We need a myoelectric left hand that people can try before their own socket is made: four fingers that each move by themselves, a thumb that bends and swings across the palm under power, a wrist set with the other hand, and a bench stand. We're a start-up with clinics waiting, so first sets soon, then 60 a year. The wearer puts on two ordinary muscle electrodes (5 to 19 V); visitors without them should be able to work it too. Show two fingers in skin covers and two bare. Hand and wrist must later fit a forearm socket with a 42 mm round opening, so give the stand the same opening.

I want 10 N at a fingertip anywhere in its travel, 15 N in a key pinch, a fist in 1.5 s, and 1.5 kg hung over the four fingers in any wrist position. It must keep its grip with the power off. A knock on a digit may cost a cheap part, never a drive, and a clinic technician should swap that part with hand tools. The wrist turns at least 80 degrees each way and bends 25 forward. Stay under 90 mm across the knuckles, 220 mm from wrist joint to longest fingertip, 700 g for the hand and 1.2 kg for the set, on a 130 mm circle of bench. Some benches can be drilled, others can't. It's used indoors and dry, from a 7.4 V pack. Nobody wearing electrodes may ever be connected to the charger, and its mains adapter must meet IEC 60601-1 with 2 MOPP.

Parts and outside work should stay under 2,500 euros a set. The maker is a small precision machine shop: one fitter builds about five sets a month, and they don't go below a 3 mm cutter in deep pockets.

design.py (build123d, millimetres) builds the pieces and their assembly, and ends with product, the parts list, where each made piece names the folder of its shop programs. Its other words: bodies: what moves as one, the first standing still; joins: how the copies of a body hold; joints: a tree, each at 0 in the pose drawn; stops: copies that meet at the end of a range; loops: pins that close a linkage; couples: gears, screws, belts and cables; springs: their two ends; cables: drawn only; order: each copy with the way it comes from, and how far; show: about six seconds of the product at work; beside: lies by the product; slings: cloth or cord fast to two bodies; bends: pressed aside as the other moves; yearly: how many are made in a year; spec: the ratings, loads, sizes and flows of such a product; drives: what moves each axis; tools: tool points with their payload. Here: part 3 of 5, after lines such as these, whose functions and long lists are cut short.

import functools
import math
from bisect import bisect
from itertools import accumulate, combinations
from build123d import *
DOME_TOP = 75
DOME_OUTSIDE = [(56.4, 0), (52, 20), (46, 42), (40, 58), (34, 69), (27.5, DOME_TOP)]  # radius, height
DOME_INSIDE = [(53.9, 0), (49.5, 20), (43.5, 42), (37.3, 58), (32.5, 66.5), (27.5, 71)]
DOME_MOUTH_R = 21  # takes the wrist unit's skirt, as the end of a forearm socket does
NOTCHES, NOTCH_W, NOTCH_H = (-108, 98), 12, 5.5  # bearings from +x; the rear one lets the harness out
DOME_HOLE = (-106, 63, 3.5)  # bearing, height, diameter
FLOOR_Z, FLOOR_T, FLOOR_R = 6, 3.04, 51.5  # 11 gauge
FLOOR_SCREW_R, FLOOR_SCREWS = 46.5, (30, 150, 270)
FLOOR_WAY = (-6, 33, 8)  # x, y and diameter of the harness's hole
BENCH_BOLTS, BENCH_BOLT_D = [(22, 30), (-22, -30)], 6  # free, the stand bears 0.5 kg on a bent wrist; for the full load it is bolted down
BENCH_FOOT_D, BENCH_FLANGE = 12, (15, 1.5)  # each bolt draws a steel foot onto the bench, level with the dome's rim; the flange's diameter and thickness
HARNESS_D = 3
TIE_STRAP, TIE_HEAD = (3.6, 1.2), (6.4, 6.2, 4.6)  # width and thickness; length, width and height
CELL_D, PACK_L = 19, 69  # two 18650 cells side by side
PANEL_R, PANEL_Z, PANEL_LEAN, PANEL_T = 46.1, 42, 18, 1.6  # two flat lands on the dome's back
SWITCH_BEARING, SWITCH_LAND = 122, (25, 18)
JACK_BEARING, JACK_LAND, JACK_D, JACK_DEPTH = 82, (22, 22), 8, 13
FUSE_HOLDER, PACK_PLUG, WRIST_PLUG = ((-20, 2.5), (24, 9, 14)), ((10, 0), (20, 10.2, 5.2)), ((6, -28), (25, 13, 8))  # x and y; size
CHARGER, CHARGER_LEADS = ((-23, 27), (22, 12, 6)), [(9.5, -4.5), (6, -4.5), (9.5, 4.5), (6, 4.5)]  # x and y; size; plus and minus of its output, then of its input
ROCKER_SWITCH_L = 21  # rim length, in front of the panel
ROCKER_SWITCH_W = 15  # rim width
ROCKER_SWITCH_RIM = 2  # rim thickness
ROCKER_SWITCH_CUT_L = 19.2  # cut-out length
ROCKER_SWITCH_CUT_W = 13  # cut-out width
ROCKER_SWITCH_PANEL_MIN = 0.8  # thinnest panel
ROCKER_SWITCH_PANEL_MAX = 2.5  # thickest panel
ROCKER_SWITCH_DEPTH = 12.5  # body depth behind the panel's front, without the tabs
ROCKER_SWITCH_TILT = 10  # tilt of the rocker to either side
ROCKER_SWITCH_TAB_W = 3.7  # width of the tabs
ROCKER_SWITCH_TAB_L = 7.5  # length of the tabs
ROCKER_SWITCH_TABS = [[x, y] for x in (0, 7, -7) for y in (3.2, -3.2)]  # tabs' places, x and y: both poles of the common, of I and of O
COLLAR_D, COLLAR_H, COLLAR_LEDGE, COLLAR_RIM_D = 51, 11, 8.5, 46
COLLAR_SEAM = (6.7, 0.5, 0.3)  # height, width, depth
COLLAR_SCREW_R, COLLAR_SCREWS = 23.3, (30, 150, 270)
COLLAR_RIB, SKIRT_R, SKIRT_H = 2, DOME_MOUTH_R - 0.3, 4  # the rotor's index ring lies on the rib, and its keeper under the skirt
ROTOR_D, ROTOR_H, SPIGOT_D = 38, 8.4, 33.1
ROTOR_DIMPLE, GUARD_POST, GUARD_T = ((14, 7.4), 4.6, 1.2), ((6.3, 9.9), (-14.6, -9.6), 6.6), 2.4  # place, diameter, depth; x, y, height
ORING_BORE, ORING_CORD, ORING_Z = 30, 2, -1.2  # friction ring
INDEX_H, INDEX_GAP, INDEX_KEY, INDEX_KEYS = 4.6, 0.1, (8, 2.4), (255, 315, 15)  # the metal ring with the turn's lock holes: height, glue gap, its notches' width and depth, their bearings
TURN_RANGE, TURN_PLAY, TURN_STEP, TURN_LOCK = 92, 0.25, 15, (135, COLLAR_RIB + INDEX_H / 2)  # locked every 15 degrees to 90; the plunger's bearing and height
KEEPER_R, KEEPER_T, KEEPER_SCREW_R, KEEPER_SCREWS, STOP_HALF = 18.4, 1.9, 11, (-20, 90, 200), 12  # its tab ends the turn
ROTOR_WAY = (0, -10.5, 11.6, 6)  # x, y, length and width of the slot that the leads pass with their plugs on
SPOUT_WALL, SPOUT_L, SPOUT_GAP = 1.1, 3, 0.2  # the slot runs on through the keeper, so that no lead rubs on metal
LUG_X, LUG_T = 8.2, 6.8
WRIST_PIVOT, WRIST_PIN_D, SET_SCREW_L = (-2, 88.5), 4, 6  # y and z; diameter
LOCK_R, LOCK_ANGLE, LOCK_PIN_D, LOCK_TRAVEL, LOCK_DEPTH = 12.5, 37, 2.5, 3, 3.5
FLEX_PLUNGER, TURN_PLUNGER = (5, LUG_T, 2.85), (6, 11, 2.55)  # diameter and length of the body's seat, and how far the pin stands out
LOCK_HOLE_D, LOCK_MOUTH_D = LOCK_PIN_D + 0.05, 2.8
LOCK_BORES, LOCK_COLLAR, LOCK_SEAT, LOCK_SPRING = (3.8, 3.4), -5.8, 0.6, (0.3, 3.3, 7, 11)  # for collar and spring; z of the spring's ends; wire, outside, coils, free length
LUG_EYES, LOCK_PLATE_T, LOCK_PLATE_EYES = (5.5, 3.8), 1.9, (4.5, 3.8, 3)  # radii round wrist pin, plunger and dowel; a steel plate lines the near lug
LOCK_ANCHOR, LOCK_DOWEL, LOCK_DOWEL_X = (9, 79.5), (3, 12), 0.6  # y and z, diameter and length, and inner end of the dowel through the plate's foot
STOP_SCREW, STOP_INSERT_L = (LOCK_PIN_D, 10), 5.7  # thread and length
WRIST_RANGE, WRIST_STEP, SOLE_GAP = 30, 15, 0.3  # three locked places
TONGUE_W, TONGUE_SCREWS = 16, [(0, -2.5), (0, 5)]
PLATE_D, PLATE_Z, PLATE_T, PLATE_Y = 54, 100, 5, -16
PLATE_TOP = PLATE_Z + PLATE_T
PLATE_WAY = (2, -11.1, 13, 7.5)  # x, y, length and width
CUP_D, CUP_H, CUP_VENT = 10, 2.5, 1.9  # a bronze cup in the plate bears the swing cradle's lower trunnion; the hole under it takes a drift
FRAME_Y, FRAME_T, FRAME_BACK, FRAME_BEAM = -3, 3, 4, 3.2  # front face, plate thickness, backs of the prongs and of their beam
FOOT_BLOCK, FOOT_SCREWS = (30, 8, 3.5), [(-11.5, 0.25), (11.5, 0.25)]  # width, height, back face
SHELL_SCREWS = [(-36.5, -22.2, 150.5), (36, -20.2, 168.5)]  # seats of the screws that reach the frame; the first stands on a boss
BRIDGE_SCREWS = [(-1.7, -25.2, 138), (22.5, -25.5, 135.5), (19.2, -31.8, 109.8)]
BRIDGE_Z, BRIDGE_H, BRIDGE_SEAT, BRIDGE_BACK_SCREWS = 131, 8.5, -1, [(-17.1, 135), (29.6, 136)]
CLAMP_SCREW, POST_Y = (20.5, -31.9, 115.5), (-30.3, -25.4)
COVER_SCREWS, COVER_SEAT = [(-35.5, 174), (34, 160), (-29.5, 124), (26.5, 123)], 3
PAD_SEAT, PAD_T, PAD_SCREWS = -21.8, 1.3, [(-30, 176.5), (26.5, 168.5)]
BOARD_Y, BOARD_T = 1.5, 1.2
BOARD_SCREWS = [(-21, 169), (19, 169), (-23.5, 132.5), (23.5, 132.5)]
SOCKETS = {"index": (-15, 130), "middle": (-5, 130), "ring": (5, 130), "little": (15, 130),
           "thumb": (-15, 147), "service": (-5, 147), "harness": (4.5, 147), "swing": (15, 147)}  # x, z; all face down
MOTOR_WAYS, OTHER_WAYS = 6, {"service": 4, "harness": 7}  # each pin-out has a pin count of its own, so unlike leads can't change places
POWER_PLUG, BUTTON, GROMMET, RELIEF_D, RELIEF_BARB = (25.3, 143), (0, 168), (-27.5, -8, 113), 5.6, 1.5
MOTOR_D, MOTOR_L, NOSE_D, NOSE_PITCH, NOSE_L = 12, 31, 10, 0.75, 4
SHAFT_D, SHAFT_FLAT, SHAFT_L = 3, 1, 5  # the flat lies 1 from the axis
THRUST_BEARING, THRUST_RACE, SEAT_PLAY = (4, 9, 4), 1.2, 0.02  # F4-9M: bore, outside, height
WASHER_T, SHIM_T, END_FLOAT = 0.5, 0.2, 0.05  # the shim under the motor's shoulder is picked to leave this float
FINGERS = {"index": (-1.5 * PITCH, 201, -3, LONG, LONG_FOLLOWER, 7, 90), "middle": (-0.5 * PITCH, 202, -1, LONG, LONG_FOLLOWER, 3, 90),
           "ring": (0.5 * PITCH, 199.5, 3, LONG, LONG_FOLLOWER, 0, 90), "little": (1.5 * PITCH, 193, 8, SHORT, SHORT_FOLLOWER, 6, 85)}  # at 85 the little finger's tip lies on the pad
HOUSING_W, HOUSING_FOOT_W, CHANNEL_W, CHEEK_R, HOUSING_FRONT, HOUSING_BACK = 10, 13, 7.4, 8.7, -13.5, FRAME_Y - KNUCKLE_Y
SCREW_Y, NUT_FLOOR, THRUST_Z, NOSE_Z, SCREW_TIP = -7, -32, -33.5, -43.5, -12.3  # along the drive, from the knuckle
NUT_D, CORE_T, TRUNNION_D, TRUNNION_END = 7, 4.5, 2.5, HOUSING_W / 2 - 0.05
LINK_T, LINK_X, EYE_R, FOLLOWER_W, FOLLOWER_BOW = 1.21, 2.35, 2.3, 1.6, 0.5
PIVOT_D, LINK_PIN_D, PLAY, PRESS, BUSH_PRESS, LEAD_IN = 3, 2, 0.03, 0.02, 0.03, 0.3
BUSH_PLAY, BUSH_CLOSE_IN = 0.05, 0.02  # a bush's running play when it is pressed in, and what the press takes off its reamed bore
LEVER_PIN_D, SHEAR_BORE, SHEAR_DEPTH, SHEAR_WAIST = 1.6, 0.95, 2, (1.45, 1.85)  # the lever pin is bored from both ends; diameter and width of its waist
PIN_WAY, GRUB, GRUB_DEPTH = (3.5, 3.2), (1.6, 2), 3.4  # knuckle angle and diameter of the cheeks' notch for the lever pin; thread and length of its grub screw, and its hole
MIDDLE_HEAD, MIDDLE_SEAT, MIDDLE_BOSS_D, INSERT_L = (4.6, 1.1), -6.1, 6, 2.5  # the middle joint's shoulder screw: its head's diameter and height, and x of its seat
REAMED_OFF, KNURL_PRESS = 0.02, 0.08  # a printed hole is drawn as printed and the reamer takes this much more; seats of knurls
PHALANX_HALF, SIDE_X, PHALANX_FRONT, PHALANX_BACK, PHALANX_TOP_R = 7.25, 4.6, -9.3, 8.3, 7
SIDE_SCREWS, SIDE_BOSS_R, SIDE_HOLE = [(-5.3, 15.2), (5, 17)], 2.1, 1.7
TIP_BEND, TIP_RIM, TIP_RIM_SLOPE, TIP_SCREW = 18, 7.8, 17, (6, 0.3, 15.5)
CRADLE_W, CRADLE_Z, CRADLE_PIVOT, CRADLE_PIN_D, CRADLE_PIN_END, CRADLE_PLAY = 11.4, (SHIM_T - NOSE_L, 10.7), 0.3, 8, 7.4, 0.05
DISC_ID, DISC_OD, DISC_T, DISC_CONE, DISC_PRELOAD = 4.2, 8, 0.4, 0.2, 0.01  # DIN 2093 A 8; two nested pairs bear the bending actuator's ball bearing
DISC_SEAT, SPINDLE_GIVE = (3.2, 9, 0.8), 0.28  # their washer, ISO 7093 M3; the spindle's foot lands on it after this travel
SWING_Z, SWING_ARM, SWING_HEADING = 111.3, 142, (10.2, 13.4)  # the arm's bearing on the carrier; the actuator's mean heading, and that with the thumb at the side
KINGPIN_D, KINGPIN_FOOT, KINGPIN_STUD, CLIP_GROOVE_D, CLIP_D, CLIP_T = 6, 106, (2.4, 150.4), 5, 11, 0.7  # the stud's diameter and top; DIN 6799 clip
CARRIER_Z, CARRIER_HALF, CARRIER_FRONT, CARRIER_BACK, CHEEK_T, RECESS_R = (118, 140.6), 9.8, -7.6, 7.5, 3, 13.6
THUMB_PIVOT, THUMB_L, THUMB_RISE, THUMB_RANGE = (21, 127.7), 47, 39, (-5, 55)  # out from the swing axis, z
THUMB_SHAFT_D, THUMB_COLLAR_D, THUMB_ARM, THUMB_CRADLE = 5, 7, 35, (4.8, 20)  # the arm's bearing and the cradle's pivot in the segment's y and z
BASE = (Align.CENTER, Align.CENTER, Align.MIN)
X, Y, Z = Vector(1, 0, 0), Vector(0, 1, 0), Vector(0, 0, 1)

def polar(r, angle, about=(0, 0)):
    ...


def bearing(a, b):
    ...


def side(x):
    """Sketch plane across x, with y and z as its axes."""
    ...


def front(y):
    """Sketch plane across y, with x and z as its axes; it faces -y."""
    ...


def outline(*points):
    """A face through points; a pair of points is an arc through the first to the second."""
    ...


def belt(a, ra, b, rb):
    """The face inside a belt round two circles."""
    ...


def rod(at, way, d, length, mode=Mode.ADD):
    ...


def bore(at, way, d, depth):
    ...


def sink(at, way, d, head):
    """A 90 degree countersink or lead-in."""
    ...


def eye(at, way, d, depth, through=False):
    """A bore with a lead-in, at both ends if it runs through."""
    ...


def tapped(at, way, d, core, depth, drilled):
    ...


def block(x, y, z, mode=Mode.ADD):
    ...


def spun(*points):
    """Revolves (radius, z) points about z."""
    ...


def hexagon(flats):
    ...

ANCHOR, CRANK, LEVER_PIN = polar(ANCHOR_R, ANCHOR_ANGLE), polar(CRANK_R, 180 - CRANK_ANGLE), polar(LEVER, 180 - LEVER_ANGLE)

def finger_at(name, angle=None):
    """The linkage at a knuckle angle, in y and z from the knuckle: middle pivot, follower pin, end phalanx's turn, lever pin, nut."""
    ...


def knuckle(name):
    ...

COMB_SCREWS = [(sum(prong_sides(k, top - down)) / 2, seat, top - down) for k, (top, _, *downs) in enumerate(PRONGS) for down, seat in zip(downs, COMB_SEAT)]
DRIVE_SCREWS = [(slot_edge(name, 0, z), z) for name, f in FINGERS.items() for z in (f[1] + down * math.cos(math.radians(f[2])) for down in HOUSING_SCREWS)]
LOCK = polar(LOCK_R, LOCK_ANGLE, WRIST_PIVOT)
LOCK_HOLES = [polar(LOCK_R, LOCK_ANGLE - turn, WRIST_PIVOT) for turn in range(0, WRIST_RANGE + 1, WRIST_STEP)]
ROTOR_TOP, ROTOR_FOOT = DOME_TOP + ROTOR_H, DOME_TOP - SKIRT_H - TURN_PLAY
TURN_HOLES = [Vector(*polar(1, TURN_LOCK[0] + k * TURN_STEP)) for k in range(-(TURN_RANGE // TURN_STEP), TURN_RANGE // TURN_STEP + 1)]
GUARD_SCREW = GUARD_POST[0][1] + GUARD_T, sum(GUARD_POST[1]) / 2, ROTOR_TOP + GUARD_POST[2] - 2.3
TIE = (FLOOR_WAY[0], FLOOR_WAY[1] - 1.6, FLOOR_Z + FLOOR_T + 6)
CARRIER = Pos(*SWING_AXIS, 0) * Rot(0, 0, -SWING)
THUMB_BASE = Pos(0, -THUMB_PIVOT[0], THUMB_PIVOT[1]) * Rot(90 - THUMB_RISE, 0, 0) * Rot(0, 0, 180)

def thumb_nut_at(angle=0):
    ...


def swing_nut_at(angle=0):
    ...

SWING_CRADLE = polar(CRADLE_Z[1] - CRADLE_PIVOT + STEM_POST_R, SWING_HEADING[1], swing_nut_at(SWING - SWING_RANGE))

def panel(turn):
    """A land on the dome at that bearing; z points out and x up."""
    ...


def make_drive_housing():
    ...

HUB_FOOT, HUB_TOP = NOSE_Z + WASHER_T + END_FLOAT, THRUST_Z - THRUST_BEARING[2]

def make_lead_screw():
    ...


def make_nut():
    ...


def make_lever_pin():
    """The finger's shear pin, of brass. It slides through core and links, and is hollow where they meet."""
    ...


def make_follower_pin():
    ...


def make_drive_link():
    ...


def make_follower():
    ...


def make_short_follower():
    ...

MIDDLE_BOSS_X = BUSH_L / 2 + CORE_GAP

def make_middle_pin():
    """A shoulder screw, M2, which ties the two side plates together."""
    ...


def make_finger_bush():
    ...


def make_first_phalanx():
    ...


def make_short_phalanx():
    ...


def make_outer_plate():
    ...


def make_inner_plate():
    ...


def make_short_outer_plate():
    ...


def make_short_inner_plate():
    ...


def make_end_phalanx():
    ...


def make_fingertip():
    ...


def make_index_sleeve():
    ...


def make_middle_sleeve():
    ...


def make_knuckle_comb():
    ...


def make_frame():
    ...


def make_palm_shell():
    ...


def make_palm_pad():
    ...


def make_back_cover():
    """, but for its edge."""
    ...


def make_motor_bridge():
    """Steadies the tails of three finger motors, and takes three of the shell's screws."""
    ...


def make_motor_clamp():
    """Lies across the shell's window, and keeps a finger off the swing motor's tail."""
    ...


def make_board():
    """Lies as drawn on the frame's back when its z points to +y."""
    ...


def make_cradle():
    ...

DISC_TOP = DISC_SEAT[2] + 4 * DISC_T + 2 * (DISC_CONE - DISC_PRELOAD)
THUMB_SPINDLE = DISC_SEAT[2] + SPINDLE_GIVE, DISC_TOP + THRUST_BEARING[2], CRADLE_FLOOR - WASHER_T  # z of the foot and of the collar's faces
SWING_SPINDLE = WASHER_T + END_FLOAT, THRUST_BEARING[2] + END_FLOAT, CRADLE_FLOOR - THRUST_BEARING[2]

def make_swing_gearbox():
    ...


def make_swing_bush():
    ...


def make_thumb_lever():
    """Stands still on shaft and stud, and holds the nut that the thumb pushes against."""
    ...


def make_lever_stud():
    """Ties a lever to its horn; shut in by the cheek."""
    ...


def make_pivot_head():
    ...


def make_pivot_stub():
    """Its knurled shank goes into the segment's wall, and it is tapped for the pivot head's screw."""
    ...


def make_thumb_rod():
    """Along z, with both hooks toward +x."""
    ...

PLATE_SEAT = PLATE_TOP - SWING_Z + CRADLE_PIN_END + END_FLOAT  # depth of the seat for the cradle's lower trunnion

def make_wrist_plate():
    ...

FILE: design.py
CUP_BORE = CRADLE_PIN_D + BUSH_CLOSE_IN
CRADLE_CUP = [(CUP_D + BUSH_PRESS, 0), (CUP_D + BUSH_PRESS, LEAD_IN - CUP_H), (CUP_D + BUSH_PRESS - 2 * LEAD_IN, -CUP_H)]  # diameter, z


def make_cradle_cup():
    with BuildPart() as cup:
        spun((0, 0), *[(d / 2, z) for d, z in CRADLE_CUP], (0, -CUP_H))
        bore((0, 0, 0), -Z, CUP_BORE, PLATE_SEAT)
    return cup.part


def make_wrist_tongue():
    """It clears the rotor; a screw in the far lug runs in its slot, and ends the swing in line with the outer lock holes."""
    y, z = WRIST_PIVOT
    sole = z - ROTOR_TOP - SOLE_GAP
    with BuildPart() as tongue:
        with BuildSketch(side(0)):
            add(outline((y - sole, PLATE_Z), (y - sole, z), (polar(sole, 225, WRIST_PIVOT), (y, z - sole)), (y + 7, z - sole),
                        polar(LOCK_R + 3, -10, WRIST_PIVOT), (polar(LOCK_R + 3, 20, WRIST_PIVOT), polar(LOCK_R + 3, 46, WRIST_PIVOT)), (8, PLATE_Z)))
        extrude(amount=TONGUE_W / 2, both=True)
        eye((TONGUE_W / 2, y, z), -X, WRIST_PIN_D + PLAY, TONGUE_W, through=True)
        for place in LOCK_HOLES:
            bore((TONGUE_W / 2, *place), -X, LOCK_HOLE_D, LOCK_DEPTH)
            sink((TONGUE_W / 2, *place), -X, LOCK_HOLE_D, LOCK_MOUTH_D)
        with BuildSketch(side(-TONGUE_W / 2)):
            SlotArc(Edge.make_three_point_arc(*LOCK_HOLES), LOCK_HOLE_D)
        extrude(amount=LOCK_DEPTH, mode=Mode.SUBTRACT)
        bore((0, y, z), Y, 3, LOCK_R + 3)
        bore((0, y + WRIST_PIN_D / 2 + SET_SCREW_L, z), Y, 3.3, LOCK_R)
        for place in TONGUE_SCREWS:
            tapped((*place, PLATE_Z), -Z, 3, 2.5, 6, 7)
    return tongue.part


def sector(r, half):
    """To each side of -y."""
    return outline((0, 0), polar(r, -90 - half), ((0, -r), polar(r, half - 90)))


INDEX_Z = DOME_TOP + COLLAR_RIB
LOCK_PLATE_HOLES = [(WRIST_PIVOT, WRIST_PIN_D + PLAY), (LOCK, FLEX_PLUNGER[0] - PRESS), (LOCK_ANCHOR, LOCK_DOWEL[0] + SEAT_PLAY)]


def lock_plate_outline(grow=0):
    eyes = [(at, r + grow) for (at, _), r in zip(LOCK_PLATE_HOLES, LOCK_PLATE_EYES)]
    with BuildSketch() as shape:
        add([outline(*[at for at, _ in eyes]), *[belt(*a, *b) for a, b in combinations(eyes, 2)]])
    return shape.sketch


def make_lock_plate():
    """Holds the flex plunger at its loaded end, and leads its force to the wrist pin and to a dowel deep in the rotor."""
    with BuildPart() as plate:
        with BuildSketch():
            add(lock_plate_outline())
            for at, d in LOCK_PLATE_HOLES:
                with Locations(at):
                    Circle(d / 2, mode=Mode.SUBTRACT)
        extrude(amount=LOCK_PLATE_T)
    return plate.part


def index_blank(gap):
    """The index ring without its holes; its bore and notches leave that gap to the rotor."""
    width, depth = INDEX_KEY
    with BuildPart() as blank:
        add(ring(SPIGOT_D + 2 * gap, ROTOR_D, INDEX_H))
        with Locations(*[Rot(0, 0, angle) * Pos(ROTOR_D / 2, 0, INDEX_H) for angle in INDEX_KEYS]):
            Box(ROTOR_D / 2, width + 2 * gap, 2 * (depth + gap), mode=Mode.SUBTRACT)
    return blank.part


def make_index_ring():
    """Lies under the rotor's rim, on three keys, and runs on the collar's rib."""
    with BuildPart() as index:
        add(index_blank(INDEX_GAP))
        for way in TURN_HOLES:
            bore(way * (ROTOR_D / 2) + Z * (INDEX_H / 2), -way, LOCK_HOLE_D, LOCK_DEPTH)
    return index.part

def make_wrist_rotor():
    (post_x, post_y, post_h), (dimple, *dimple_size), outer = GUARD_POST, ROTOR_DIMPLE, LUG_X + LUG_T
    with BuildPart() as rotor:
        r, groove, ring_z = SPIGOT_D / 2, ORING_BORE / 2 + 0.15, DOME_TOP + ORING_Z
        spun((0, ROTOR_FOOT), (r - 0.5, ROTOR_FOOT), (r, ROTOR_FOOT + 0.5), (r, ring_z - 1.35), (groove, ring_z - 1.35), (groove, ring_z + 1.35), (r, ring_z + 1.35), (r, INDEX_Z),
             (ROTOR_D / 2, INDEX_Z), (ROTOR_D / 2, ROTOR_TOP), (0, ROTOR_TOP))
        add(Pos(0, 0, INDEX_Z) * index_blank(0), mode=Mode.SUBTRACT)
        bore((*dimple, ROTOR_TOP), -Z, *dimple_size)
        for start, end in ((LUG_X + LOCK_PLATE_T, outer), (-outer, -LUG_X)):
            with BuildSketch(side(start)):
                add(belt(WRIST_PIVOT, LUG_EYES[0], LOCK, LUG_EYES[1]))
                with Locations((WRIST_PIVOT[0], ROTOR_TOP + 1)):
                    Rectangle(13, 4)
            extrude(amount=end - start)
        with BuildSketch(side(LUG_X + LOCK_PLATE_T)):  # the slot for the lock plate's foot
            add(lock_plate_outline(0.2))
        extrude(amount=-LOCK_PLATE_T - 0.2, mode=Mode.SUBTRACT)
        bore((LOCK_DOWEL_X - 1, *LOCK_ANCHOR), X, LOCK_DOWEL[0] - 0.05, ROTOR_D / 2)
        block(post_x, post_y, (ROTOR_TOP, ROTOR_TOP + post_h))
        bore(GUARD_SCREW, -X, 1.25, 8)
        eye((-outer, *WRIST_PIVOT), X, WRIST_PIN_D + PLAY - REAMED_OFF, 2 * outer)
        eye((outer, *LOCK), -X, FLEX_PLUNGER[0] - 0.05, LUG_T)
        bore((-outer, *LOCK), X, STOP_SCREW[0] + 1, LUG_T)
        with BuildSketch(Plane.XY.offset(ROTOR_FOOT)):
            with Locations(ROTOR_WAY[:2]):
                SlotOverall(*[size + 2 * SPOUT_WALL for size in ROTOR_WAY[2:]])
        extrude(amount=-SPOUT_L)
        with BuildSketch(Plane.XY.offset(ROTOR_TOP)):
            with Locations(ROTOR_WAY[:2]):
                SlotOverall(*ROTOR_WAY[2:])
        extrude(amount=ROTOR_FOOT - SPOUT_L - ROTOR_TOP, mode=Mode.SUBTRACT)
        fillet(rotor.edges().group_by(Axis.Z)[0], 0.5)
        for angle in KEEPER_SCREWS:
            bore((*polar(KEEPER_SCREW_R, angle), ROTOR_FOOT), Z, 1.7, 8.5)
    return rotor.part


def make_rotor_keeper():
    """Keeps the rotor in the collar, so that the wrist is a unit without its stand."""
    with BuildPart() as keeper:
        with BuildSketch():
            Circle(KEEPER_R)
            add(sector(SKIRT_R, STOP_HALF))
            with Locations(ROTOR_WAY[:2]):
                SlotOverall(*[size + 2 * (SPOUT_WALL + SPOUT_GAP) for size in ROTOR_WAY[2:]], mode=Mode.SUBTRACT)
            with Locations(*[polar(KEEPER_SCREW_R, angle) for angle in KEEPER_SCREWS]):
                Circle(1.2, mode=Mode.SUBTRACT)
        extrude(amount=KEEPER_T)
    return keeper.part


def make_wire_guard():
    """Screwed to the rotor's post."""
    ((_, x), (y0, y1), height), top = GUARD_POST, ROTOR_TOP + GUARD_POST[2]
    with BuildPart() as guard:
        with BuildSketch(Plane.XY.offset(top)) as plan:
            add(outline((x, y1), (x, y0), (-1.5, y0), (-1.5, y0 - GUARD_T), (x + GUARD_T, y0 - GUARD_T), (x + GUARD_T, y1)))
            fillet(plan.vertices().group_by(Axis.Y)[0], 1)
        extrude(amount=2 - height)
        bore(GUARD_SCREW, -X, 1.9, GUARD_T)
    return guard.part


def make_wrist_pin():
    """Slides out once the tongue's set screw is slack."""
    return dowel(WRIST_PIN_D, 2 * (LUG_X + LUG_T))


LOCK_FLANGE, LOCK_STEM = 1.2, 3.9
LOCK_KNOB = [(6.8, LOCK_FLANGE), (7.2, LOCK_FLANGE + 0.2), (7.2, 4.7), (6.2, 5.2)]


def body_profile(d, length, _):
    return [(d - 0.4, -length), (d, 0.2 - length), (d, 0), (d + 1, 0), (d + 1, LOCK_FLANGE)]


def pin_profile(_, length, out):
    collar, front, tip = LOCK_BORES[0] - 0.05, 0.1 - length, -length - out
    return [(LOCK_PIN_D - 2 * LEAD_IN, tip), (LOCK_PIN_D, tip + LEAD_IN), (LOCK_PIN_D, front), (collar, front), (collar, LOCK_COLLAR), (LOCK_PIN_D, LOCK_COLLAR),
            (LOCK_PIN_D, LOCK_STEM - 0.2), (LOCK_PIN_D - 0.4, LOCK_STEM)]


def plunger_body(sizes):
    """Knurled where it sits in nylon; the step in its bore ends the pin's travel."""
    length = sizes[1]
    with BuildPart() as sleeve:
        spun((0, -length), *[(d / 2, z) for d, z in body_profile(*sizes)], (0, LOCK_FLANGE))
        for d, z in ((LOCK_BORES[0], LOCK_COLLAR + LOCK_TRAVEL), (LOCK_BORES[1], LOCK_SEAT), (LOCK_HOLE_D, LOCK_FLANGE)):
            bore((0, 0, -length), Z, d, length + z)
    return sleeve.part


def plunger_pin(sizes):
    """Hardened and ground."""
    profile = pin_profile(*sizes)
    with BuildPart() as pin:
        spun((0, profile[0][1]), *[(d / 2, z) for d, z in profile], (0, LOCK_STEM))
    return pin.part


def make_lock_body():
    return plunger_body(FLEX_PLUNGER)


def make_lock_pin():
    return plunger_pin(FLEX_PLUNGER)


def make_turn_lock_body():
    return plunger_body(TURN_PLUNGER)


def make_turn_lock_pin():
    return plunger_pin(TURN_PLUNGER)


def make_lock_spring():
    wire, outside, *_ = LOCK_SPRING
    return ring(outside - 2 * wire, outside, LOCK_SEAT - LOCK_COLLAR)


def make_lock_knob():
    with BuildPart() as knob:
        spun((0, LOCK_FLANGE), *[(d / 2, z) for d, z in LOCK_KNOB], (0, LOCK_KNOB[-1][1]))
        bore((0, 0, LOCK_FLANGE), Z, LOCK_PIN_D - PRESS, LOCK_STEM - LOCK_FLANGE + 0.6)
    return knob.part


def make_collar():
    with BuildPart() as collar:
        room, ledge, rim = SPIGOT_D / 2 + TURN_PLAY, ROTOR_D / 2 + TURN_PLAY, COLLAR_RIM_D / 2
        spun((room, -SKIRT_H), (SKIRT_R, -SKIRT_H), (SKIRT_R, 0), (COLLAR_D / 2, 0), (COLLAR_D / 2, COLLAR_H - 0.6), (COLLAR_D / 2 - 0.6, COLLAR_H), (rim, COLLAR_H), (rim, COLLAR_LEDGE),
             (ledge, COLLAR_LEDGE), (ledge, COLLAR_RIB), (room + 0.4, COLLAR_RIB), (room, COLLAR_RIB - 0.9))
        with BuildSketch(Plane.XY.offset(-SKIRT_H)):  # the keeper's tab stops on the ends of this arc
            Circle(SKIRT_R)
            Circle(KEEPER_R + 0.3, mode=Mode.SUBTRACT)
            add(sector(COLLAR_D, TURN_RANGE + STOP_HALF), mode=Mode.SUBTRACT)
        extrude(amount=-KEEPER_T - TURN_PLAY)
        height, width, depth = COLLAR_SEAM
        add(Pos(0, 0, height - width / 2) * ring(COLLAR_D - 2 * depth, COLLAR_D + 1, width), mode=Mode.SUBTRACT)
        (d, length, _), out = TURN_PLUNGER, Vector(*polar(1, TURN_LOCK[0]))
        mouth = out * (ledge + length) + Z * TURN_LOCK[1]
        with BuildPart():  # the boss for the turn's plunger
            rod(mouth, -out, d + 4.4, ledge + length - rim - 0.5)
            split(bisect_by=Plane.XY)
        eye(mouth, -out, d - 0.05, length + 2)
        with Locations((0, 0, COLLAR_LEDGE)), PolarLocations((ledge + rim) / 2 - 0.4, 36):
            Box(rim - ledge, 1, 0.8, mode=Mode.SUBTRACT)  # the wrist's turn is read by these ticks
        for angle in COLLAR_SCREWS:
            bore((*polar(COLLAR_SCREW_R, angle), 0), Z, 1.7, 6.5)
    return collar.part


def dome_body(profile):
    with BuildPart() as solid:
        with BuildSketch(Plane.XZ):
            with BuildLine():
                Spline(*profile)
                Polyline(profile[-1], (0, profile[-1][1]), (0, 0), profile[0])
            make_face()
        revolve(axis=Axis.Z)
    return solid.part


def make_dome():
    with BuildPart() as dome:
        add(dome_body(DOME_OUTSIDE))
        with BuildPart(mode=Mode.SUBTRACT):
            add(dome_body(DOME_INSIDE))
            for angle in FLOOR_SCREWS:  # posts for the floor
                with BuildSketch(Plane.XY.offset(FLOOR_Z + FLOOR_T)):
                    add(belt(polar(FLOOR_SCREW_R, angle), 4, polar(60, angle), 4))
                extrude(amount=50, mode=Mode.SUBTRACT)
        with BuildSketch(Plane.XY.offset(DOME_TOP)):
            Circle(DOME_MOUTH_R)
            with Locations(*[polar(COLLAR_SCREW_R, angle) for angle in COLLAR_SCREWS]):
                Circle(1.25)
        extrude(amount=-5, mode=Mode.SUBTRACT)
        for angle in FLOOR_SCREWS:
            bore((*polar(FLOOR_SCREW_R, angle), FLOOR_Z + FLOOR_T), Z, 4, 7)
        for angle in NOTCHES:
            with BuildSketch(Plane.YZ.rotated((0, 0, angle)).offset(48)):
                RectangleRounded(NOTCH_W, 2 * NOTCH_H, 2)
            extrude(amount=12, mode=Mode.SUBTRACT)
        for turn, (high, wide) in ((SWITCH_BEARING, SWITCH_LAND), (JACK_BEARING, JACK_LAND)):
            with BuildSketch(Plane(panel(turn))):
                RectangleRounded(high, wide, 3)
            extrude(amount=-2.4, taper=-45)
            with BuildSketch(Plane(panel(turn)).offset(-PANEL_T)):
                RectangleRounded(high - 3, wide - 3, 2)
            extrude(amount=-3, taper=-45, mode=Mode.SUBTRACT)
        with Locations(panel(SWITCH_BEARING)):
            Box(ROCKER_SWITCH_CUT_L + 0.2, ROCKER_SWITCH_CUT_W, 4 * PANEL_T, mode=Mode.SUBTRACT)
        with Locations(panel(JACK_BEARING)):
            Cylinder(JACK_D / 2 + 0.15, 4 * PANEL_T, mode=Mode.SUBTRACT)
        angle, z, d = DOME_HOLE
        bore((*polar(30, angle), z), Vector(*polar(1, angle)), d, 15)
    return dome.part


def make_floor_plate():
    with BuildPart() as floor:
        with BuildSketch():
            Circle(FLOOR_R)
            with Locations(*[polar(FLOOR_SCREW_R, angle) for angle in FLOOR_SCREWS]):
                Circle(1.7, mode=Mode.SUBTRACT)
            with Locations(FLOOR_WAY[:2]):
                Circle(FLOOR_WAY[2] / 2, mode=Mode.SUBTRACT)
            with Locations(*BENCH_BOLTS):
                Circle(BENCH_FOOT_D / 2, mode=Mode.SUBTRACT)
        extrude(amount=FLOOR_T)
    return floor.part


FLOOR_TOP = FLOOR_Z + FLOOR_T
BENCH_FOOT = [(BENCH_FOOT_D - 1, 0), (BENCH_FOOT_D - 0.4, 0.3), (BENCH_FOOT_D - 0.4, FLOOR_Z - 0.6), (BENCH_FOOT_D + 2 * PRESS, FLOOR_Z), (BENCH_FOOT_D + 2 * PRESS, FLOOR_TOP),
              (BENCH_FLANGE[0], FLOOR_TOP), (BENCH_FLANGE[0], FLOOR_TOP + BENCH_FLANGE[1])]  # diameter, z


def make_bench_foot():
    """Pressed through the floor from above and tapped M6; the bolt's preload stays between foot and bench."""
    with BuildPart() as foot:
        spun((0, 0), *[(d / 2, z) for d, z in BENCH_FOOT], (0, BENCH_FOOT[-1][1]))
        eye((0, 0, 0), Z, BENCH_BOLT_D, BENCH_FOOT[-1][1])
    return foot.part


# ---------------------------------------------------------------- bought parts
def cross_recess(top, span, depth):
    for turn in (0, 90):
        with BuildSketch(Plane.XZ.rotated((0, 0, turn))) as wing:
            add(outline((-span / 2, top + 0.01), (span / 2, top + 0.01), (span / 6, top - depth), (-span / 6, top - depth)))
        extrude(wing.sketch, amount=span / 9, both=True, mode=Mode.SUBTRACT)


def hex_socket(top, flats, depth):
    with BuildSketch(Plane.XY.offset(top)) as key:
        add(hexagon(flats))
    extrude(key.sketch, amount=-depth, mode=Mode.SUBTRACT)


def pan_screw(d, length, head, high, tip):
    """ISO 7045, or with a long tip a thread-forming screw."""
    with BuildPart() as screw:
        spun((0, -length), (d / 2 - min(tip, 0.4 * d), -length), (d / 2, tip - length), (d / 2, 0), (head / 2, 0), (head / 2, 0.5 * high), (0.33 * head, high), (0, high))
        cross_recess(high, 0.55 * head, 0.6 * high)
    return screw.part


def machine_screw(d, length):
    return pan_screw(d, length, *{1.6: (3.2, 1.3), 2: (4, 1.6), 3: (5.6, 2.4)}[d], 0.12 * d)


def tapping_screw(d, length):
    return pan_screw(d, length, *{1.6: (3, 1.33), 2.2: (4.2, 1.83)}[d], 0.8 * d)


def sunk_screw(d, length):
    """ISO 10642."""
    with BuildPart() as screw:
        spun((0, -length), (0.4 * d, -length), (d / 2, 0.1 * d - length), (d / 2, -0.62 * d), (1.12 * d, 0), (0, 0))
        hex_socket(0, {2: 1.3, 2.5: 1.5, 3: 2}[d], 0.44 * d)
    return screw.part


def cap_screw(d, length):
    """ISO 4762."""
    head = {2.5: 4.5}[d]
    with BuildPart() as screw:
        spun((0, -length), (0.38 * d, -length), (d / 2, 0.12 * d - length), (d / 2, 0), (head / 2, 0), (head / 2, 0.9 * d), (0.45 * head, d), (0, d))
        hex_socket(d, 0.8 * d, 0.55 * d)
    return screw.part


def set_screw(d, length):
    """ISO 4026."""
    with BuildPart() as screw:
        spun((0, -length), (0.38 * d, -length), (d / 2, 0.12 * d - length), (d / 2, 0), (0, 0))
        hex_socket(0, {1.6: 0.7, 3: 1.5}[d], d / 2)
    return screw.part


def make_swing_clip():
    """DIN 6799; it opens toward -y."""
    with BuildPart() as clip:
        with BuildSketch():
            Circle(CLIP_D / 2)
            Circle(CLIP_GROOVE_D / 2, mode=Mode.SUBTRACT)
            Rectangle(0.83 * CLIP_GROOVE_D, CLIP_D, align=(Align.CENTER, Align.MAX), mode=Mode.SUBTRACT)
        extrude(amount=CLIP_T)
    return clip.part


def dowel(d, length):
    with BuildPart() as pin:
        Cylinder(d / 2, length, align=BASE)
        chamfer(pin.edges().filter_by(GeomType.CIRCLE), 0.1 * d)
    return pin.part


def ring(inner, outer, width):
    with BuildPart() as part:
        Cylinder(outer / 2, width, align=BASE)
        Cylinder(inner / 2, width, align=BASE, mode=Mode.SUBTRACT)
    return part.part


def thrust_rings():
    """The shaft washer with the ball cage, and over it the housing washer."""
    hole, outside, height = THRUST_BEARING
    with BuildPart() as inner:
        spun((hole / 2, 0), (outside / 2 - 0.1, 0), (outside / 2 - 0.1, THRUST_RACE), (outside / 2 - 0.3, THRUST_RACE), (outside / 2 - 0.3, height - THRUST_RACE),
             (hole / 2 + 0.2, height - THRUST_RACE), (hole / 2 + 0.2, THRUST_RACE), (hole / 2, THRUST_RACE))
    with BuildPart() as outer:
        spun((hole / 2 + 0.1, height - THRUST_RACE), (outside / 2, height - THRUST_RACE), (outside / 2, height), (hole / 2 + 0.1, height))
    return inner.part, outer.part


def make_disc_spring():
    """As fitted; its outer edge stands on z = 0."""
    rise = DISC_CONE - DISC_PRELOAD
    with BuildPart() as disc:
        spun((DISC_OD / 2, 0), (DISC_OD / 2, DISC_T), (DISC_ID / 2, DISC_T + rise), (DISC_ID / 2, rise))
    return disc.part


def gearmotor():
    with BuildPart() as case:
        r, length = MOTOR_D / 2, MOTOR_L
        spun((0, -length), (r - 0.5, -length), (r - 0.2, 0.3 - length), (r - 0.2, 4 - length), (r, 4 - length), (r, 18.6 - length), (r - 0.2, 18.8 - length), (r, 19 - length), (r, -NOSE_L),
             (NOSE_D / 2, -NOSE_L), (NOSE_D / 2, -0.4), (NOSE_D / 2 - 0.4, 0), (0, 0))  # encoder, motor, planetary head, nose
        bore((0, 0, 0), -Z, SHAFT_D + 0.06, 6)
    return case.part


def make_motor_shaft():
    with BuildPart() as shaft:
        rod((0, 0, -5.95), Z, SHAFT_D, SHAFT_L + 5.95)
        chamfer(shaft.edges().sort_by(Axis.Z)[-1], LEAD_IN)
        block((-2, 2), (-2, -SHAFT_FLAT), (WASHER_T, SHAFT_L), Mode.SUBTRACT)
    return shaft.part


def heat_set_insert(d, length):
    with BuildPart() as insert:
        rod((0, 0, 0), -Z, d + 1, length)
        bore((0, 0, 0), -Z, d, length)
    return insert.part


def make_oring():
    with BuildPart() as cord:
        Torus((ORING_BORE + ORING_CORD) / 2, ORING_CORD / 2)
    return cord.part


def make_cable_tie():
    """Drawn tight round the harness, which runs along y; too big to pass the floor's bush."""
    (width, strap), r = TIE_STRAP, HARNESS_D / 2
    with BuildPart() as tie:
        with Locations((-r - strap / 2, 0, -r - TIE_HEAD[2] / 2)):
            Box(*TIE_HEAD)
            fillet(tie.edges().filter_by(Axis.Z), TIE_HEAD[0] / 5)
            fillet(tie.faces().sort_by(Axis.Z)[0].edges(), strap / 3)
            Box(2 * strap, width + 0.6, TIE_HEAD[2], mode=Mode.SUBTRACT)  # the slot for the tail
            Box(strap, width, TIE_HEAD[2])  # the tail, cut flush
        with BuildSketch(Plane.XZ):
            Circle(r + strap)
            Rectangle(r + strap, r + strap, align=Align.MAX)
            Circle(r, mode=Mode.SUBTRACT)
            Rectangle(r, r, align=Align.MAX, mode=Mode.SUBTRACT)
        extrude(amount=width / 2, both=True)
    return tie.part


def make_battery():
    with BuildPart() as pack:
        with BuildSketch(side(0)):
            with Locations((0, CELL_D / 2)):
                SlotOverall(2 * CELL_D, CELL_D)
        extrude(amount=PACK_L / 2, both=True)
        fillet(pack.edges().group_by(Axis.X)[0] + pack.edges().group_by(Axis.X)[-1], 1)
    return pack.part


def sh_socket(ways):
    """JST SH, 1 mm pitch, side entry, with its plug; the lead leaves toward -y."""
    half = ways / 2 + 1
    with BuildPart() as socket:
        block((-half, half), (-2.1, 2.15), (0, 2.95))
        block((0.5 - half, half - 0.5), (-4.2, -2.1), (0.2, 2.8))
        block((-half - 0.4, half + 0.4), (-4.2, -3.2), (0.7, 2.3))
    return socket.part


def make_socket():
    return sh_socket(MOTOR_WAYS)


def make_service_socket():
    return sh_socket(OTHER_WAYS["service"])


def make_harness_socket():
    return sh_socket(OTHER_WAYS["harness"])


def make_power_plug():
    """XT30, mated."""
    with BuildPart() as plug:
        with BuildSketch():
            RectangleRounded(5.2, 10.2, 1.6)
        extrude(amount=11)
        with Locations((0, 0, 11)), GridLocations(0, 5, 1, 2):
            Cylinder(1.4, 1, align=BASE)
    return plug.part


def make_back_button():
    with BuildPart() as switch:
        Box(6, 6, 3.5, align=BASE)
        Cylinder(1.75, 9.5, align=BASE)
    return switch.part


def make_strain_relief():
    r = RELIEF_D / 2
    with BuildPart() as bush:
        spun((0, -RELIEF_BARB), (r - 0.4, -RELIEF_BARB), (r + 0.6, 0), (r, 0), (r, 5), (r - 0.5, 7), (0, 7))
    return bush.part


def snap_bush(hole, plate):
    """Slit, with a barb under the plate."""
    r = hole / 2
    with BuildPart() as bush:
        spun((r - 0.8, -1), (r - 0.2, -1), (r + 0.35, 0), (r, 0), (r, plate), (r + 0.7, plate), (r + 0.7, plate + 0.8), (r - 0.3, plate + 0.8), (r - 0.8, plate + 0.3))
        with Locations((0, 0, -1)), PolarLocations(r, 4):
            Box(3, 1, plate + 0.5, align=BASE, mode=Mode.SUBTRACT)
    return bush.part


def make_cable_bush():
    """An oval snap bush."""
    length, width = PLATE_WAY[2:]
    with BuildPart() as bush:
        for z, height, grow in ((-1, 1, 0.7), (0, PLATE_T, 0), (PLATE_T, 0.6, 1.2)):  # barb, neck, flange
            with BuildSketch(Plane.XY.offset(z)):
                SlotOverall(length + grow, width + grow)
            extrude(amount=height)
        chamfer(bush.edges().group_by(Axis.Z)[0], 0.6)
        with BuildSketch():
            SlotOverall(length - 1.6, width - 1.6)
        extrude(amount=2 * PLATE_T, both=True, mode=Mode.SUBTRACT)
        with Locations((0, 0, -1)), GridLocations(length - width, 0, 2, 1):
            Box(1, 2 * width, PLATE_T + 0.5, align=BASE, mode=Mode.SUBTRACT)
    return bush.part


def make_rocker_switch_housing():
    with BuildPart() as housing:
        with Locations((0, 0, ROCKER_SWITCH_RIM / 2)):
            Box(ROCKER_SWITCH_L, ROCKER_SWITCH_W, ROCKER_SWITCH_RIM)
        fillet(housing.edges().filter_by(Axis.Z), 1)
        chamfer(housing.faces().sort_by(Axis.Z)[-1].edges(), 0.5)
        with Locations((0, 0, -ROCKER_SWITCH_DEPTH / 2)):
            Box(ROCKER_SWITCH_CUT_L - 0.3, ROCKER_SWITCH_CUT_W - 0.3, ROCKER_SWITCH_DEPTH)
        with BuildSketch(Plane.XZ):  # snap wedges at both ends; their slopes take every panel thickness
            end = ROCKER_SWITCH_CUT_L / 2 - 0.2
            Polygon((end, -ROCKER_SWITCH_PANEL_MIN), (end + 0.75, -ROCKER_SWITCH_PANEL_MAX - 0.4), (end, -ROCKER_SWITCH_DEPTH * 0.65), align=None)
            mirror(about=Plane.YZ)
        extrude(amount=ROCKER_SWITCH_CUT_W * 0.22, both=True)
        with Locations((0, 0, -2.5 - ROCKER_SWITCH_L / 10)):  # well for the rocker
            Box(ROCKER_SWITCH_CUT_L - 2.3, ROCKER_SWITCH_CUT_W - 1.7, ROCKER_SWITCH_L, align=(Align.CENTER, Align.CENTER, Align.MIN), mode=Mode.SUBTRACT)
        with Locations(Location((0, 0, ROCKER_SWITCH_RIM / 2), (90, 0, 0))):
            Cylinder(0.65, ROCKER_SWITCH_CUT_W - 0.8, mode=Mode.SUBTRACT)  # the rocker's pivots snap in here
        with Locations(*[(x, y, -ROCKER_SWITCH_DEPTH - ROCKER_SWITCH_TAB_L / 2) for x, y in ROCKER_SWITCH_TABS]):
            Box(0.8, ROCKER_SWITCH_TAB_W, ROCKER_SWITCH_TAB_L)
        with Locations(*[Location((x, y, -ROCKER_SWITCH_DEPTH - ROCKER_SWITCH_TAB_L * 0.6), (0, 90, 0)) for x, y in ROCKER_SWITCH_TABS]):
            Cylinder(ROCKER_SWITCH_TAB_W / 7, 2, mode=Mode.SUBTRACT)
    return housing.part


def make_rocker_switch_rocker():
    r, slope = ROCKER_SWITCH_CUT_L / 2 - 1.3, math.tan(math.radians(ROCKER_SWITCH_TILT))
    top = ROCKER_SWITCH_RIM / 2 + 0.3  # height of the V's bottom above the pivot
    with BuildPart() as level:
        with BuildSketch(Plane.XZ):
            Circle(r)
            Polygon((0, top), (r, top + r * slope), (r, -2), (-r, -2), (-r, top + r * slope), align=None, mode=Mode.INTERSECT)
        extrude(amount=ROCKER_SWITCH_CUT_W / 2 - 1, both=True)
        with Locations(Location((0, 0, 0), (90, 0, 0))):
            Cylinder(0.6, ROCKER_SWITCH_CUT_W - 0.9)
        with BuildSketch(Plane(Location((0.55 * r, 0, top + 0.55 * r * slope), (0, -ROCKER_SWITCH_TILT, 0)))):
            Rectangle(r * 0.4, 0.6)  # I: on
        extrude(amount=-0.2, mode=Mode.SUBTRACT)
        with BuildSketch(Plane(Location((-0.55 * r, 0, top + 0.55 * r * slope), (0, ROCKER_SWITCH_TILT, 0)))):
            Circle(r * 0.2)  # O: off
            Circle(r * 0.2 - 0.5, mode=Mode.SUBTRACT)
        extrude(amount=-0.2, mode=Mode.SUBTRACT)
    with BuildPart() as rocker:
        with Locations(Location((0, 0, ROCKER_SWITCH_RIM / 2), (0, -ROCKER_SWITCH_TILT, 0))):
            add(level.part)
    return rocker.part


def make_charge_socket():
    with BuildPart() as socket:
        spun((0, -JACK_DEPTH), (3.25, -JACK_DEPTH), (3.25, -8), (JACK_D / 2, -8), (JACK_D / 2, 0), (5, 0), (5, 2), (2.85, 2), (2.85, -8), (1, -8), (1, 1), (0, 1))
    return socket.part


def make_socket_nut():
    with BuildPart() as nut:
        with BuildSketch():
            add(hexagon(13))
            Circle(JACK_D / 2, mode=Mode.SUBTRACT)
        extrude(amount=4)
    return nut.part


def in_line(size):
    """A fuse holder or a mated pair of plugs, parted round its middle; the leads leave along x."""
    length, width, height = size
    with BuildPart() as unit:
        with GridLocations(length / 2 + 0.2, 0, 2, 1):
            Box(length / 2 - 0.2, width, height, align=BASE)
        fillet(unit.edges().filter_by(Axis.X), 1)
        block((-1, 1), (1 - width / 2, width / 2 - 1), (0.8, height - 0.8))
    return unit.part


def make_charger():
    """Potted, with four solder posts."""
    with BuildPart() as module:
        Box(*CHARGER[1], align=BASE)
        fillet(module.edges().filter_by(Axis.Z), 1)
        for x, y in CHARGER_LEADS:
            rod((x, y, CHARGER[1][2]), Z, 1.4, 1)
    return module.part


def make_table_switch():
    """A 12 mm tactile switch, lying on its edge with its button toward -y."""
    with BuildPart() as switch:
        block((-6, 6), (0, 3.5), (0, 12))
        with Locations(front(0)), Locations((0, 6)), GridLocations(9, 9, 2, 2):
            Cylinder(0.85, 0.3, align=BASE)
        for x in (-2.5, 2.5):
            block((x - 0.5, x + 0.5), (3.5, 7), (0, 0.3))
    return switch.part


def make_table_knob():
    with BuildPart() as knob:
        rod((0, 0, 6), -Y, 6.8, 0.8)
        block((-1.9, 1.9), (-3.8, 0), (4.1, 7.9))
    return knob.part


def make_electrode():
    """Myoelectrode, 27 x 18 x 9.5, with three contacts; its lead leaves toward -x."""
    with BuildPart() as electrode:
        block((0, 27), (-9, 9), (0, 9))
        fillet(electrode.edges().filter_by(Axis.Z), 3)
        for x in (3, 11, 19):
            block((x, x + 5), (-6, 6), (9, 9.5))
    return electrode.part


def ph_plug(ways):
    """JST PH; its wires leave toward -x."""
    half = ways + 0.9
    with BuildPart() as plug:
        block((0, 6.9), (-half, half), (0, 4.5))
        block((0, 1.2), (-half - 0.7, half + 0.7), (0, 4.5))
        block((2, 6.9), (1 - ways, ways - 1), (3.9, 4.5), Mode.SUBTRACT)
    return plug.part


def make_service_plug():
    """USB A, with the serial converter and its isolator in the grip; its lead leaves toward -x."""
    with BuildPart() as plug:
        block((0, 20), (-8, 8), (0, 8))
        fillet(plug.edges().filter_by(Axis.X), 2.4)
        block((20, 32), (-6, 6), (1.75, 6.25))
        block((23, 32), (-5.7, 5.7), (4, 5.95), Mode.SUBTRACT)
    return plug.part


# ---------------------------------------------------------------- places
def facing(at, way):
    """Turns a piece's z that way."""
    return Location(Plane(at, z_dir=way))


def across(x, a, b=None):
    """Turns a piece's z along x at the point a (y, z), and its x toward b."""
    return Location(Plane((x, *a), x_dir=(0, b[0] - a[0], b[1] - a[1]) if b else Y, z_dir=X))


def first(name):
    return knuckle(name) * Rot(FINGERS[name][5], 0, 0)


def last(name):
    middle, _, turn, *_ = finger_at(name)
    return knuckle(name) * Pos(0, *middle) * Rot(turn, 0, 0)


def drive(name):
    return knuckle(name) * Pos(0, SCREW_Y, 0)


LONG_FINGERS, LINK_SIDES = ("index", "middle", "ring"), (LINK_X, -LINK_X - LINK_T)
THUMB = CARRIER * THUMB_BASE
THUMB_END = THUMB * Pos(0, 0, THUMB_L)
ACTUATORS = [THUMB * Pos(0, *THUMB_CRADLE) * Rot(bearing(THUMB_CRADLE, thumb_nut_at()) - 90, 0, 0) * Pos(0, 0, -CRADLE_PIVOT),
             Pos(*SWING_CRADLE, SWING_Z) * Rot(0, 0, bearing(SWING_CRADLE, swing_nut_at())) * Rot(0, 90, 180) * Pos(0, 0, -CRADLE_PIVOT)]  # x along the trunnions
NUT_REACH = [lambda angle: CRADLE_PIVOT + math.dist(THUMB_CRADLE, thumb_nut_at(angle)), lambda angle: CRADLE_PIVOT + math.dist(SWING_CRADLE, swing_nut_at(angle))]
THUMB_NUTS = [place * Pos(0, 0, reach(0)) * across(0, (0, 0)) for place, reach in zip(ACTUATORS, NUT_REACH)]
THRUSTS = [*[drive(f) * Pos(0, 0, HUB_TOP) for f in FINGERS], *[place * Pos(0, 0, z) * Rot(180, 0, 0) for place, (_, z, _) in zip(ACTUATORS, (THUMB_SPINDLE, SWING_SPINDLE))],
           ACTUATORS[1] * Pos(0, 0, SWING_SPINDLE[2])]
DISCS = [*[Pos(0, 0, DISC_SEAT[2] + k * DISC_T) for k in (0, 1)], *[Pos(0, 0, DISC_TOP - k * DISC_T) * Rot(180, 0, 0) for k in (1, 0)]]
NOSES = [*[drive(f) * Pos(0, 0, NOSE_Z) for f in FINGERS], *ACTUATORS]
PLUNGERS = [across(LUG_X + LUG_T, LOCK), Rot(0, 0, TURN_LOCK[0]) * across(ROTOR_D / 2 + TURN_PLAY + TURN_PLUNGER[1], (0, DOME_TOP + TURN_LOCK[1]))]
PACK_TOP = FLOOR_TOP + CELL_D
ON_BOARD = lambda x, z, y=BOARD_Y + BOARD_T: Location(Plane((x, y, z), x_dir=-X, z_dir=Y))

if __name__ == "__main__":
    housing, lead_screw, nut, drive_link, finger_bush = make_drive_housing(), make_lead_screw(), make_nut(), make_drive_link(), make_finger_bush()
    long_follower, short_follower, long_core, end_phalanx, fingertip = make_follower(), make_short_follower(), make_first_phalanx(), make_end_phalanx(), make_fingertip()
    outer_plate, inner_plate, lever_pin, follower_pin, middle_pin = make_outer_plate(), make_inner_plate(), make_lever_pin(), make_follower_pin(), make_middle_pin()
    cradle, thumb_lever, lever_stud, swing_bush = make_cradle(), make_thumb_lever(), make_lever_stud(), make_swing_bush()
    head, stub, thumb_rod, motor_shaft, socket = make_pivot_head(), make_pivot_stub(), make_thumb_rod(), make_motor_shaft(), make_socket()
    motor, table_switch, table_plug, plate_insert = gearmotor(), make_table_switch(), ph_plug(3), heat_set_insert(2, INSERT_L)
    (thrust_inner, thrust_outer), washer, shim = thrust_rings(), ring(3.2, 7, WASHER_T), ring(NOSE_D + 0.1, MOTOR_D, SHIM_T)
    anchor_pin, knuckle_pin, gearbox_dowel = dowel(LINK_PIN_D, HOUSING_W), dowel(PIVOT_D, HOUSING_W), dowel(LINK_PIN_D, 16)
    table_knob, electrode, floor_insert, pad_insert = make_table_knob(), make_electrode(), heat_set_insert(3, 5), heat_set_insert(2, 3)

    lock_spring, lock_knob, bench_foot, grub, disc_spring = make_lock_spring(), make_lock_knob(), make_bench_foot(), set_screw(*GRUB), make_disc_spring()
    sunk, pan, tapping = functools.cache(sunk_screw), functools.cache(machine_screw), functools.cache(tapping_screw)
    outer_face, back = CARRIER_HALF + CHEEK_T, FRAME_Y + FRAME_T
    assembly = Compound(children=[
        Location() * make_dome(),  # Dome-1
        Pos(0, 0, FLOOR_Z) * make_floor_plate(),  # Floor plate-1
        *[Pos(x, y, 0) * bench_foot for x, y in BENCH_BOLTS],  # Bench foot
        Pos(*FLOOR_WAY[:2], FLOOR_Z) * snap_bush(FLOOR_WAY[2], FLOOR_T),  # Floor bush-1
        Pos(TIE) * Rot(90, 0, 0) * make_cable_tie(),  # Cable tie-1
        *[Pos(*polar(FLOOR_SCREW_R, a), FLOOR_Z + FLOOR_T) * Rot(180, 0, 0) * floor_insert for a in FLOOR_SCREWS],  # Floor insert
        *[facing((*polar(FLOOR_SCREW_R, a), FLOOR_Z), -Z) * pan(3, 8) for a in FLOOR_SCREWS],  # Floor screw
        Pos(0, 0, FLOOR_Z + FLOOR_T) * make_battery(),  # Battery-1
        Pos(*FUSE_HOLDER[0], PACK_TOP) * in_line(FUSE_HOLDER[1]),  # Pack fuse-1
        Pos(*PACK_PLUG[0], PACK_TOP) * in_line(PACK_PLUG[1]),  # Pack plug-1
        Pos(*WRIST_PLUG[0], FLOOR_TOP) * in_line(WRIST_PLUG[1]),  # Wrist plug-1
        Pos(*CHARGER[0], FLOOR_TOP) * make_charger(),  # Charge module-1
        panel(SWITCH_BEARING) * make_rocker_switch_housing(),  # Power switch-1
        panel(SWITCH_BEARING) * make_rocker_switch_rocker(),  # Power rocker-1
        panel(JACK_BEARING) * make_charge_socket(),  # Charge socket-1
        panel(JACK_BEARING) * Pos(0, 0, -PANEL_T) * Rot(180, 0, 0) * make_socket_nut(),  # Socket nut-1
        Pos(0, 0, DOME_TOP) * make_collar(),  # Collar-1
        *[facing((*polar(COLLAR_SCREW_R, a), DOME_INSIDE[-1][1]), -Z) * tapping(2.2, 9.5) for a in COLLAR_SCREWS],  # Collar screw
        Location() * make_wrist_rotor(),  # Wrist rotor-1
        Pos(0, 0, INDEX_Z) * make_index_ring(),  # Index ring-1
        across(LUG_X, (0, 0)) * make_lock_plate(),  # Lock plate-1
        across(LOCK_DOWEL_X, LOCK_ANCHOR) * dowel(*LOCK_DOWEL),  # Lock dowel-1
        Pos(0, 0, DOME_TOP + ORING_Z) * make_oring(),  # Friction ring-1
        across(-LUG_X - LUG_T, WRIST_PIVOT) * make_wrist_pin(),  # Wrist pin-1
        Pos(0, 0, ROTOR_FOOT - KEEPER_T) * make_rotor_keeper(),  # Rotor keeper-1
        *[facing((*polar(KEEPER_SCREW_R, a), ROTOR_FOOT - KEEPER_T), -Z) * tapping(2.2, 9.5) for a in KEEPER_SCREWS],  # Keeper screw
        Location() * make_wire_guard(),  # Wire guard-1
        facing(GUARD_SCREW, X) * tapping(1.6, 6),  # Guard screw-1
        facing((-LUG_X - LUG_T, *LOCK), -X) * heat_set_insert(STOP_SCREW[0], STOP_INSERT_L),  # Stop insert-1
        facing((-LUG_X - LUG_T, *LOCK), -X) * cap_screw(*STOP_SCREW),  # Stop pin-1
        facing((0, WRIST_PIVOT[0] + WRIST_PIN_D / 2 + SET_SCREW_L, WRIST_PIVOT[1]), Y) * set_screw(3, SET_SCREW_L),  # Set screw-1
        PLUNGERS[0] * make_lock_body(),  # Lock body-1
        PLUNGERS[0] * make_lock_pin(),  # Lock pin-1
        PLUNGERS[1] * make_turn_lock_body(),  # Turn lock body-1
        PLUNGERS[1] * make_turn_lock_pin(),  # Turn lock pin-1
        *[place * Pos(0, 0, LOCK_COLLAR) * lock_spring for place in PLUNGERS],  # Lock spring
        *[place * lock_knob for place in PLUNGERS],  # Lock knob
        Location() * make_wrist_tongue(),  # Wrist tongue-1
        Location() * make_wrist_plate(),  # Wrist plate-1
        Pos(*SWING_CRADLE, PLATE_TOP) * make_cradle_cup(),  # Cradle cup-1
        *[Pos(x, y, PLATE_TOP) * sunk(3, 10) for x, y in TONGUE_SCREWS],  # Wrist screw
        *[facing((x, y, PLATE_Z), -Z) * sunk(3, 10) for x, y in FOOT_SCREWS],  # Wrist screw
        Pos(*PLATE_WAY[:2], PLATE_Z) * make_cable_bush(),  # Cable bush-1
        Location() * make_frame(),  # Frame-1
        Location() * make_knuckle_comb(),  # Knuckle comb-1
        *[facing(seat, -Y) * pan(2, 14) for seat in COMB_SCREWS[::2]],  # Upper comb screw
        *[facing(seat, -Y) * pan(2, 16) for seat in COMB_SCREWS[1::2]],  # Lower comb screw
        *[knuckle(f) * housing for f in FINGERS],  # Drive housing
        *[facing((x, back, z), Y) * sunk(2, 6) for x, z in DRIVE_SCREWS],  # Housing screw
        *[place * motor for place in NOSES[:4] + NOSES[5:]],  # Finger motor
        *[place * motor_shaft for place in NOSES[:4] + NOSES[5:]],  # Finger motor shaft
        *[place * washer for place in NOSES[:4]],  # Thrust washer
        *[place * Pos(0, 0, -NOSE_L) * shim for place in NOSES],  # Motor shim
        *[drive(f) * lead_screw for f in FINGERS],  # Lead screw
        *[place * thrust_inner for place in THRUSTS],  # Thrust inner ring
        *[place * thrust_outer for place in THRUSTS],  # Thrust outer ring
        *[knuckle(f) * across(0, finger_at(f)[4]) * nut for f in FINGERS],  # Nut
        *[knuckle(f) * across(x, finger_at(f)[4], finger_at(f)[3]) * drive_link for f in FINGERS for x in LINK_SIDES],  # Drive link
        *[knuckle(f) * across(0, finger_at(f)[3]) * lever_pin for f in FINGERS],  # Lever pin
        *[first(f) * facing((0, LEVER_PIN[0] - SHEAR_WAIST[0] / 2 - GRUB[1], LEVER_PIN[1]), -Y) * grub for f in FINGERS],  # Grub screw
        *[knuckle(f) * across(-HOUSING_W / 2, (0, 0)) * knuckle_pin for f in FINGERS],  # Knuckle pin
        *[knuckle(f) * across(-HOUSING_W / 2, ANCHOR) * anchor_pin for f in FINGERS],  # Anchor pin
        *[knuckle(f) * across(x, ANCHOR, finger_at(f)[1]) * long_follower for f in LONG_FINGERS for x in LINK_SIDES],  # Follower
        *[knuckle("little") * across(x, ANCHOR, finger_at("little")[1]) * short_follower for x in LINK_SIDES],  # Short follower
        *[knuckle(f) * across(0, finger_at(f)[1]) * follower_pin for f in FINGERS],  # Follower pin
        *[first(f) * long_core for f in LONG_FINGERS],  # First phalanx
        first("little") * make_short_phalanx(),  # Short phalanx-1
        *[first(f) * outer_plate for f in LONG_FINGERS],  # Outer plate
        *[first(f) * inner_plate for f in LONG_FINGERS],  # Inner plate
        first("little") * make_short_outer_plate(),  # Short outer plate-1
        first("little") * make_short_inner_plate(),  # Short inner plate-1
        *[first(f) * across(PHALANX_HALF - 1.3, place) * tapping(1.6, 13) for f in FINGERS for place in SIDE_SCREWS],  # Side screw
        *[place(f) * facing((CORE_T / 2, 0, 0), -X) * finger_bush for place in (first, last) for f in FINGERS],  # Finger bush
        *[first(f) * across(0, (0, FINGERS[f][3])) * middle_pin for f in FINGERS],  # Middle pin
        *[first(f) * facing((MIDDLE_BOSS_X, 0, FINGERS[f][3]), -X) * plate_insert for f in FINGERS],  # Plate insert
        *[last(f) * end_phalanx for f in FINGERS],  # End phalanx
        *[last(f) * Rot(TIP_BEND, 0, 0) * fingertip for f in FINGERS],  # Fingertip
        *[last(f) * Rot(TIP_BEND, 0, 0) * facing(TIP_SCREW, X) * pan(1.6, 8) for f in FINGERS],  # Tip screw
        first("index") * make_index_sleeve(),  # Index sleeve-1
        first("middle") * make_middle_sleeve(),  # Middle sleeve-1
        Location() * make_motor_bridge(),  # Motor bridge-1
        Location() * make_motor_clamp(),  # Motor clamp-1
        facing(CLAMP_SCREW, -Y) * tapping(1.6, 6),  # Bridge screw-1
        *[facing((x, BRIDGE_SEAT, z), Y) * tapping(1.6, 8) for x, z in BRIDGE_BACK_SCREWS],  # Bridge back screw
        Location() * make_palm_shell(),  # Palm shell-1
        facing(SHELL_SCREWS[0], -Y) * pan(2, 22),  # Shell screw-1
        facing(SHELL_SCREWS[1], -Y) * pan(2, 20),  # Brass shell screw-1
        *[facing(seat, -Y) * tapping(2.2, 6.5) for seat in BRIDGE_SCREWS[:2]],  # Short shell screw
        facing(BRIDGE_SCREWS[2], -Y) * tapping(2.2, 6.5),  # Heel screw-1
        Location() * make_palm_pad(),  # Palm pad-1
        *[facing((x, PAD_SEAT, z), -Y) * pad_insert for x, z in PAD_SCREWS],  # Pad insert
        *[facing((x, PAD_SEAT - PAD_T - 0.4, z), -Y) * pan(2, 4) for x, z in PAD_SCREWS],  # Pad screw
        Location() * make_back_cover(),  # Back cover-1
        *[facing((x, COVER_SEAT, z), Y) * pan(2, 6) for x, z in COVER_SCREWS],  # Cover screw
        ON_BOARD(0, 0, BOARD_Y) * make_board(),  # Board-1
        *[ON_BOARD(x, z) * pan(2, 5) for x, z in BOARD_SCREWS],  # Board screw
        *[ON_BOARD(*at) * socket for name, at in SOCKETS.items() if name not in OTHER_WAYS],  # Socket
        ON_BOARD(*SOCKETS["service"]) * make_service_socket(),  # Service socket-1
        ON_BOARD(*SOCKETS["harness"]) * make_harness_socket(),  # Harness socket-1
        ON_BOARD(*POWER_PLUG) * make_power_plug(),  # Power plug-1
        ON_BOARD(*BUTTON) * make_back_button(),  # Stop button-1
        facing(GROMMET, -X) * make_strain_relief(),  # Strain relief-1
        Location() * make_swing_gearbox(),  # Swing gearbox-1
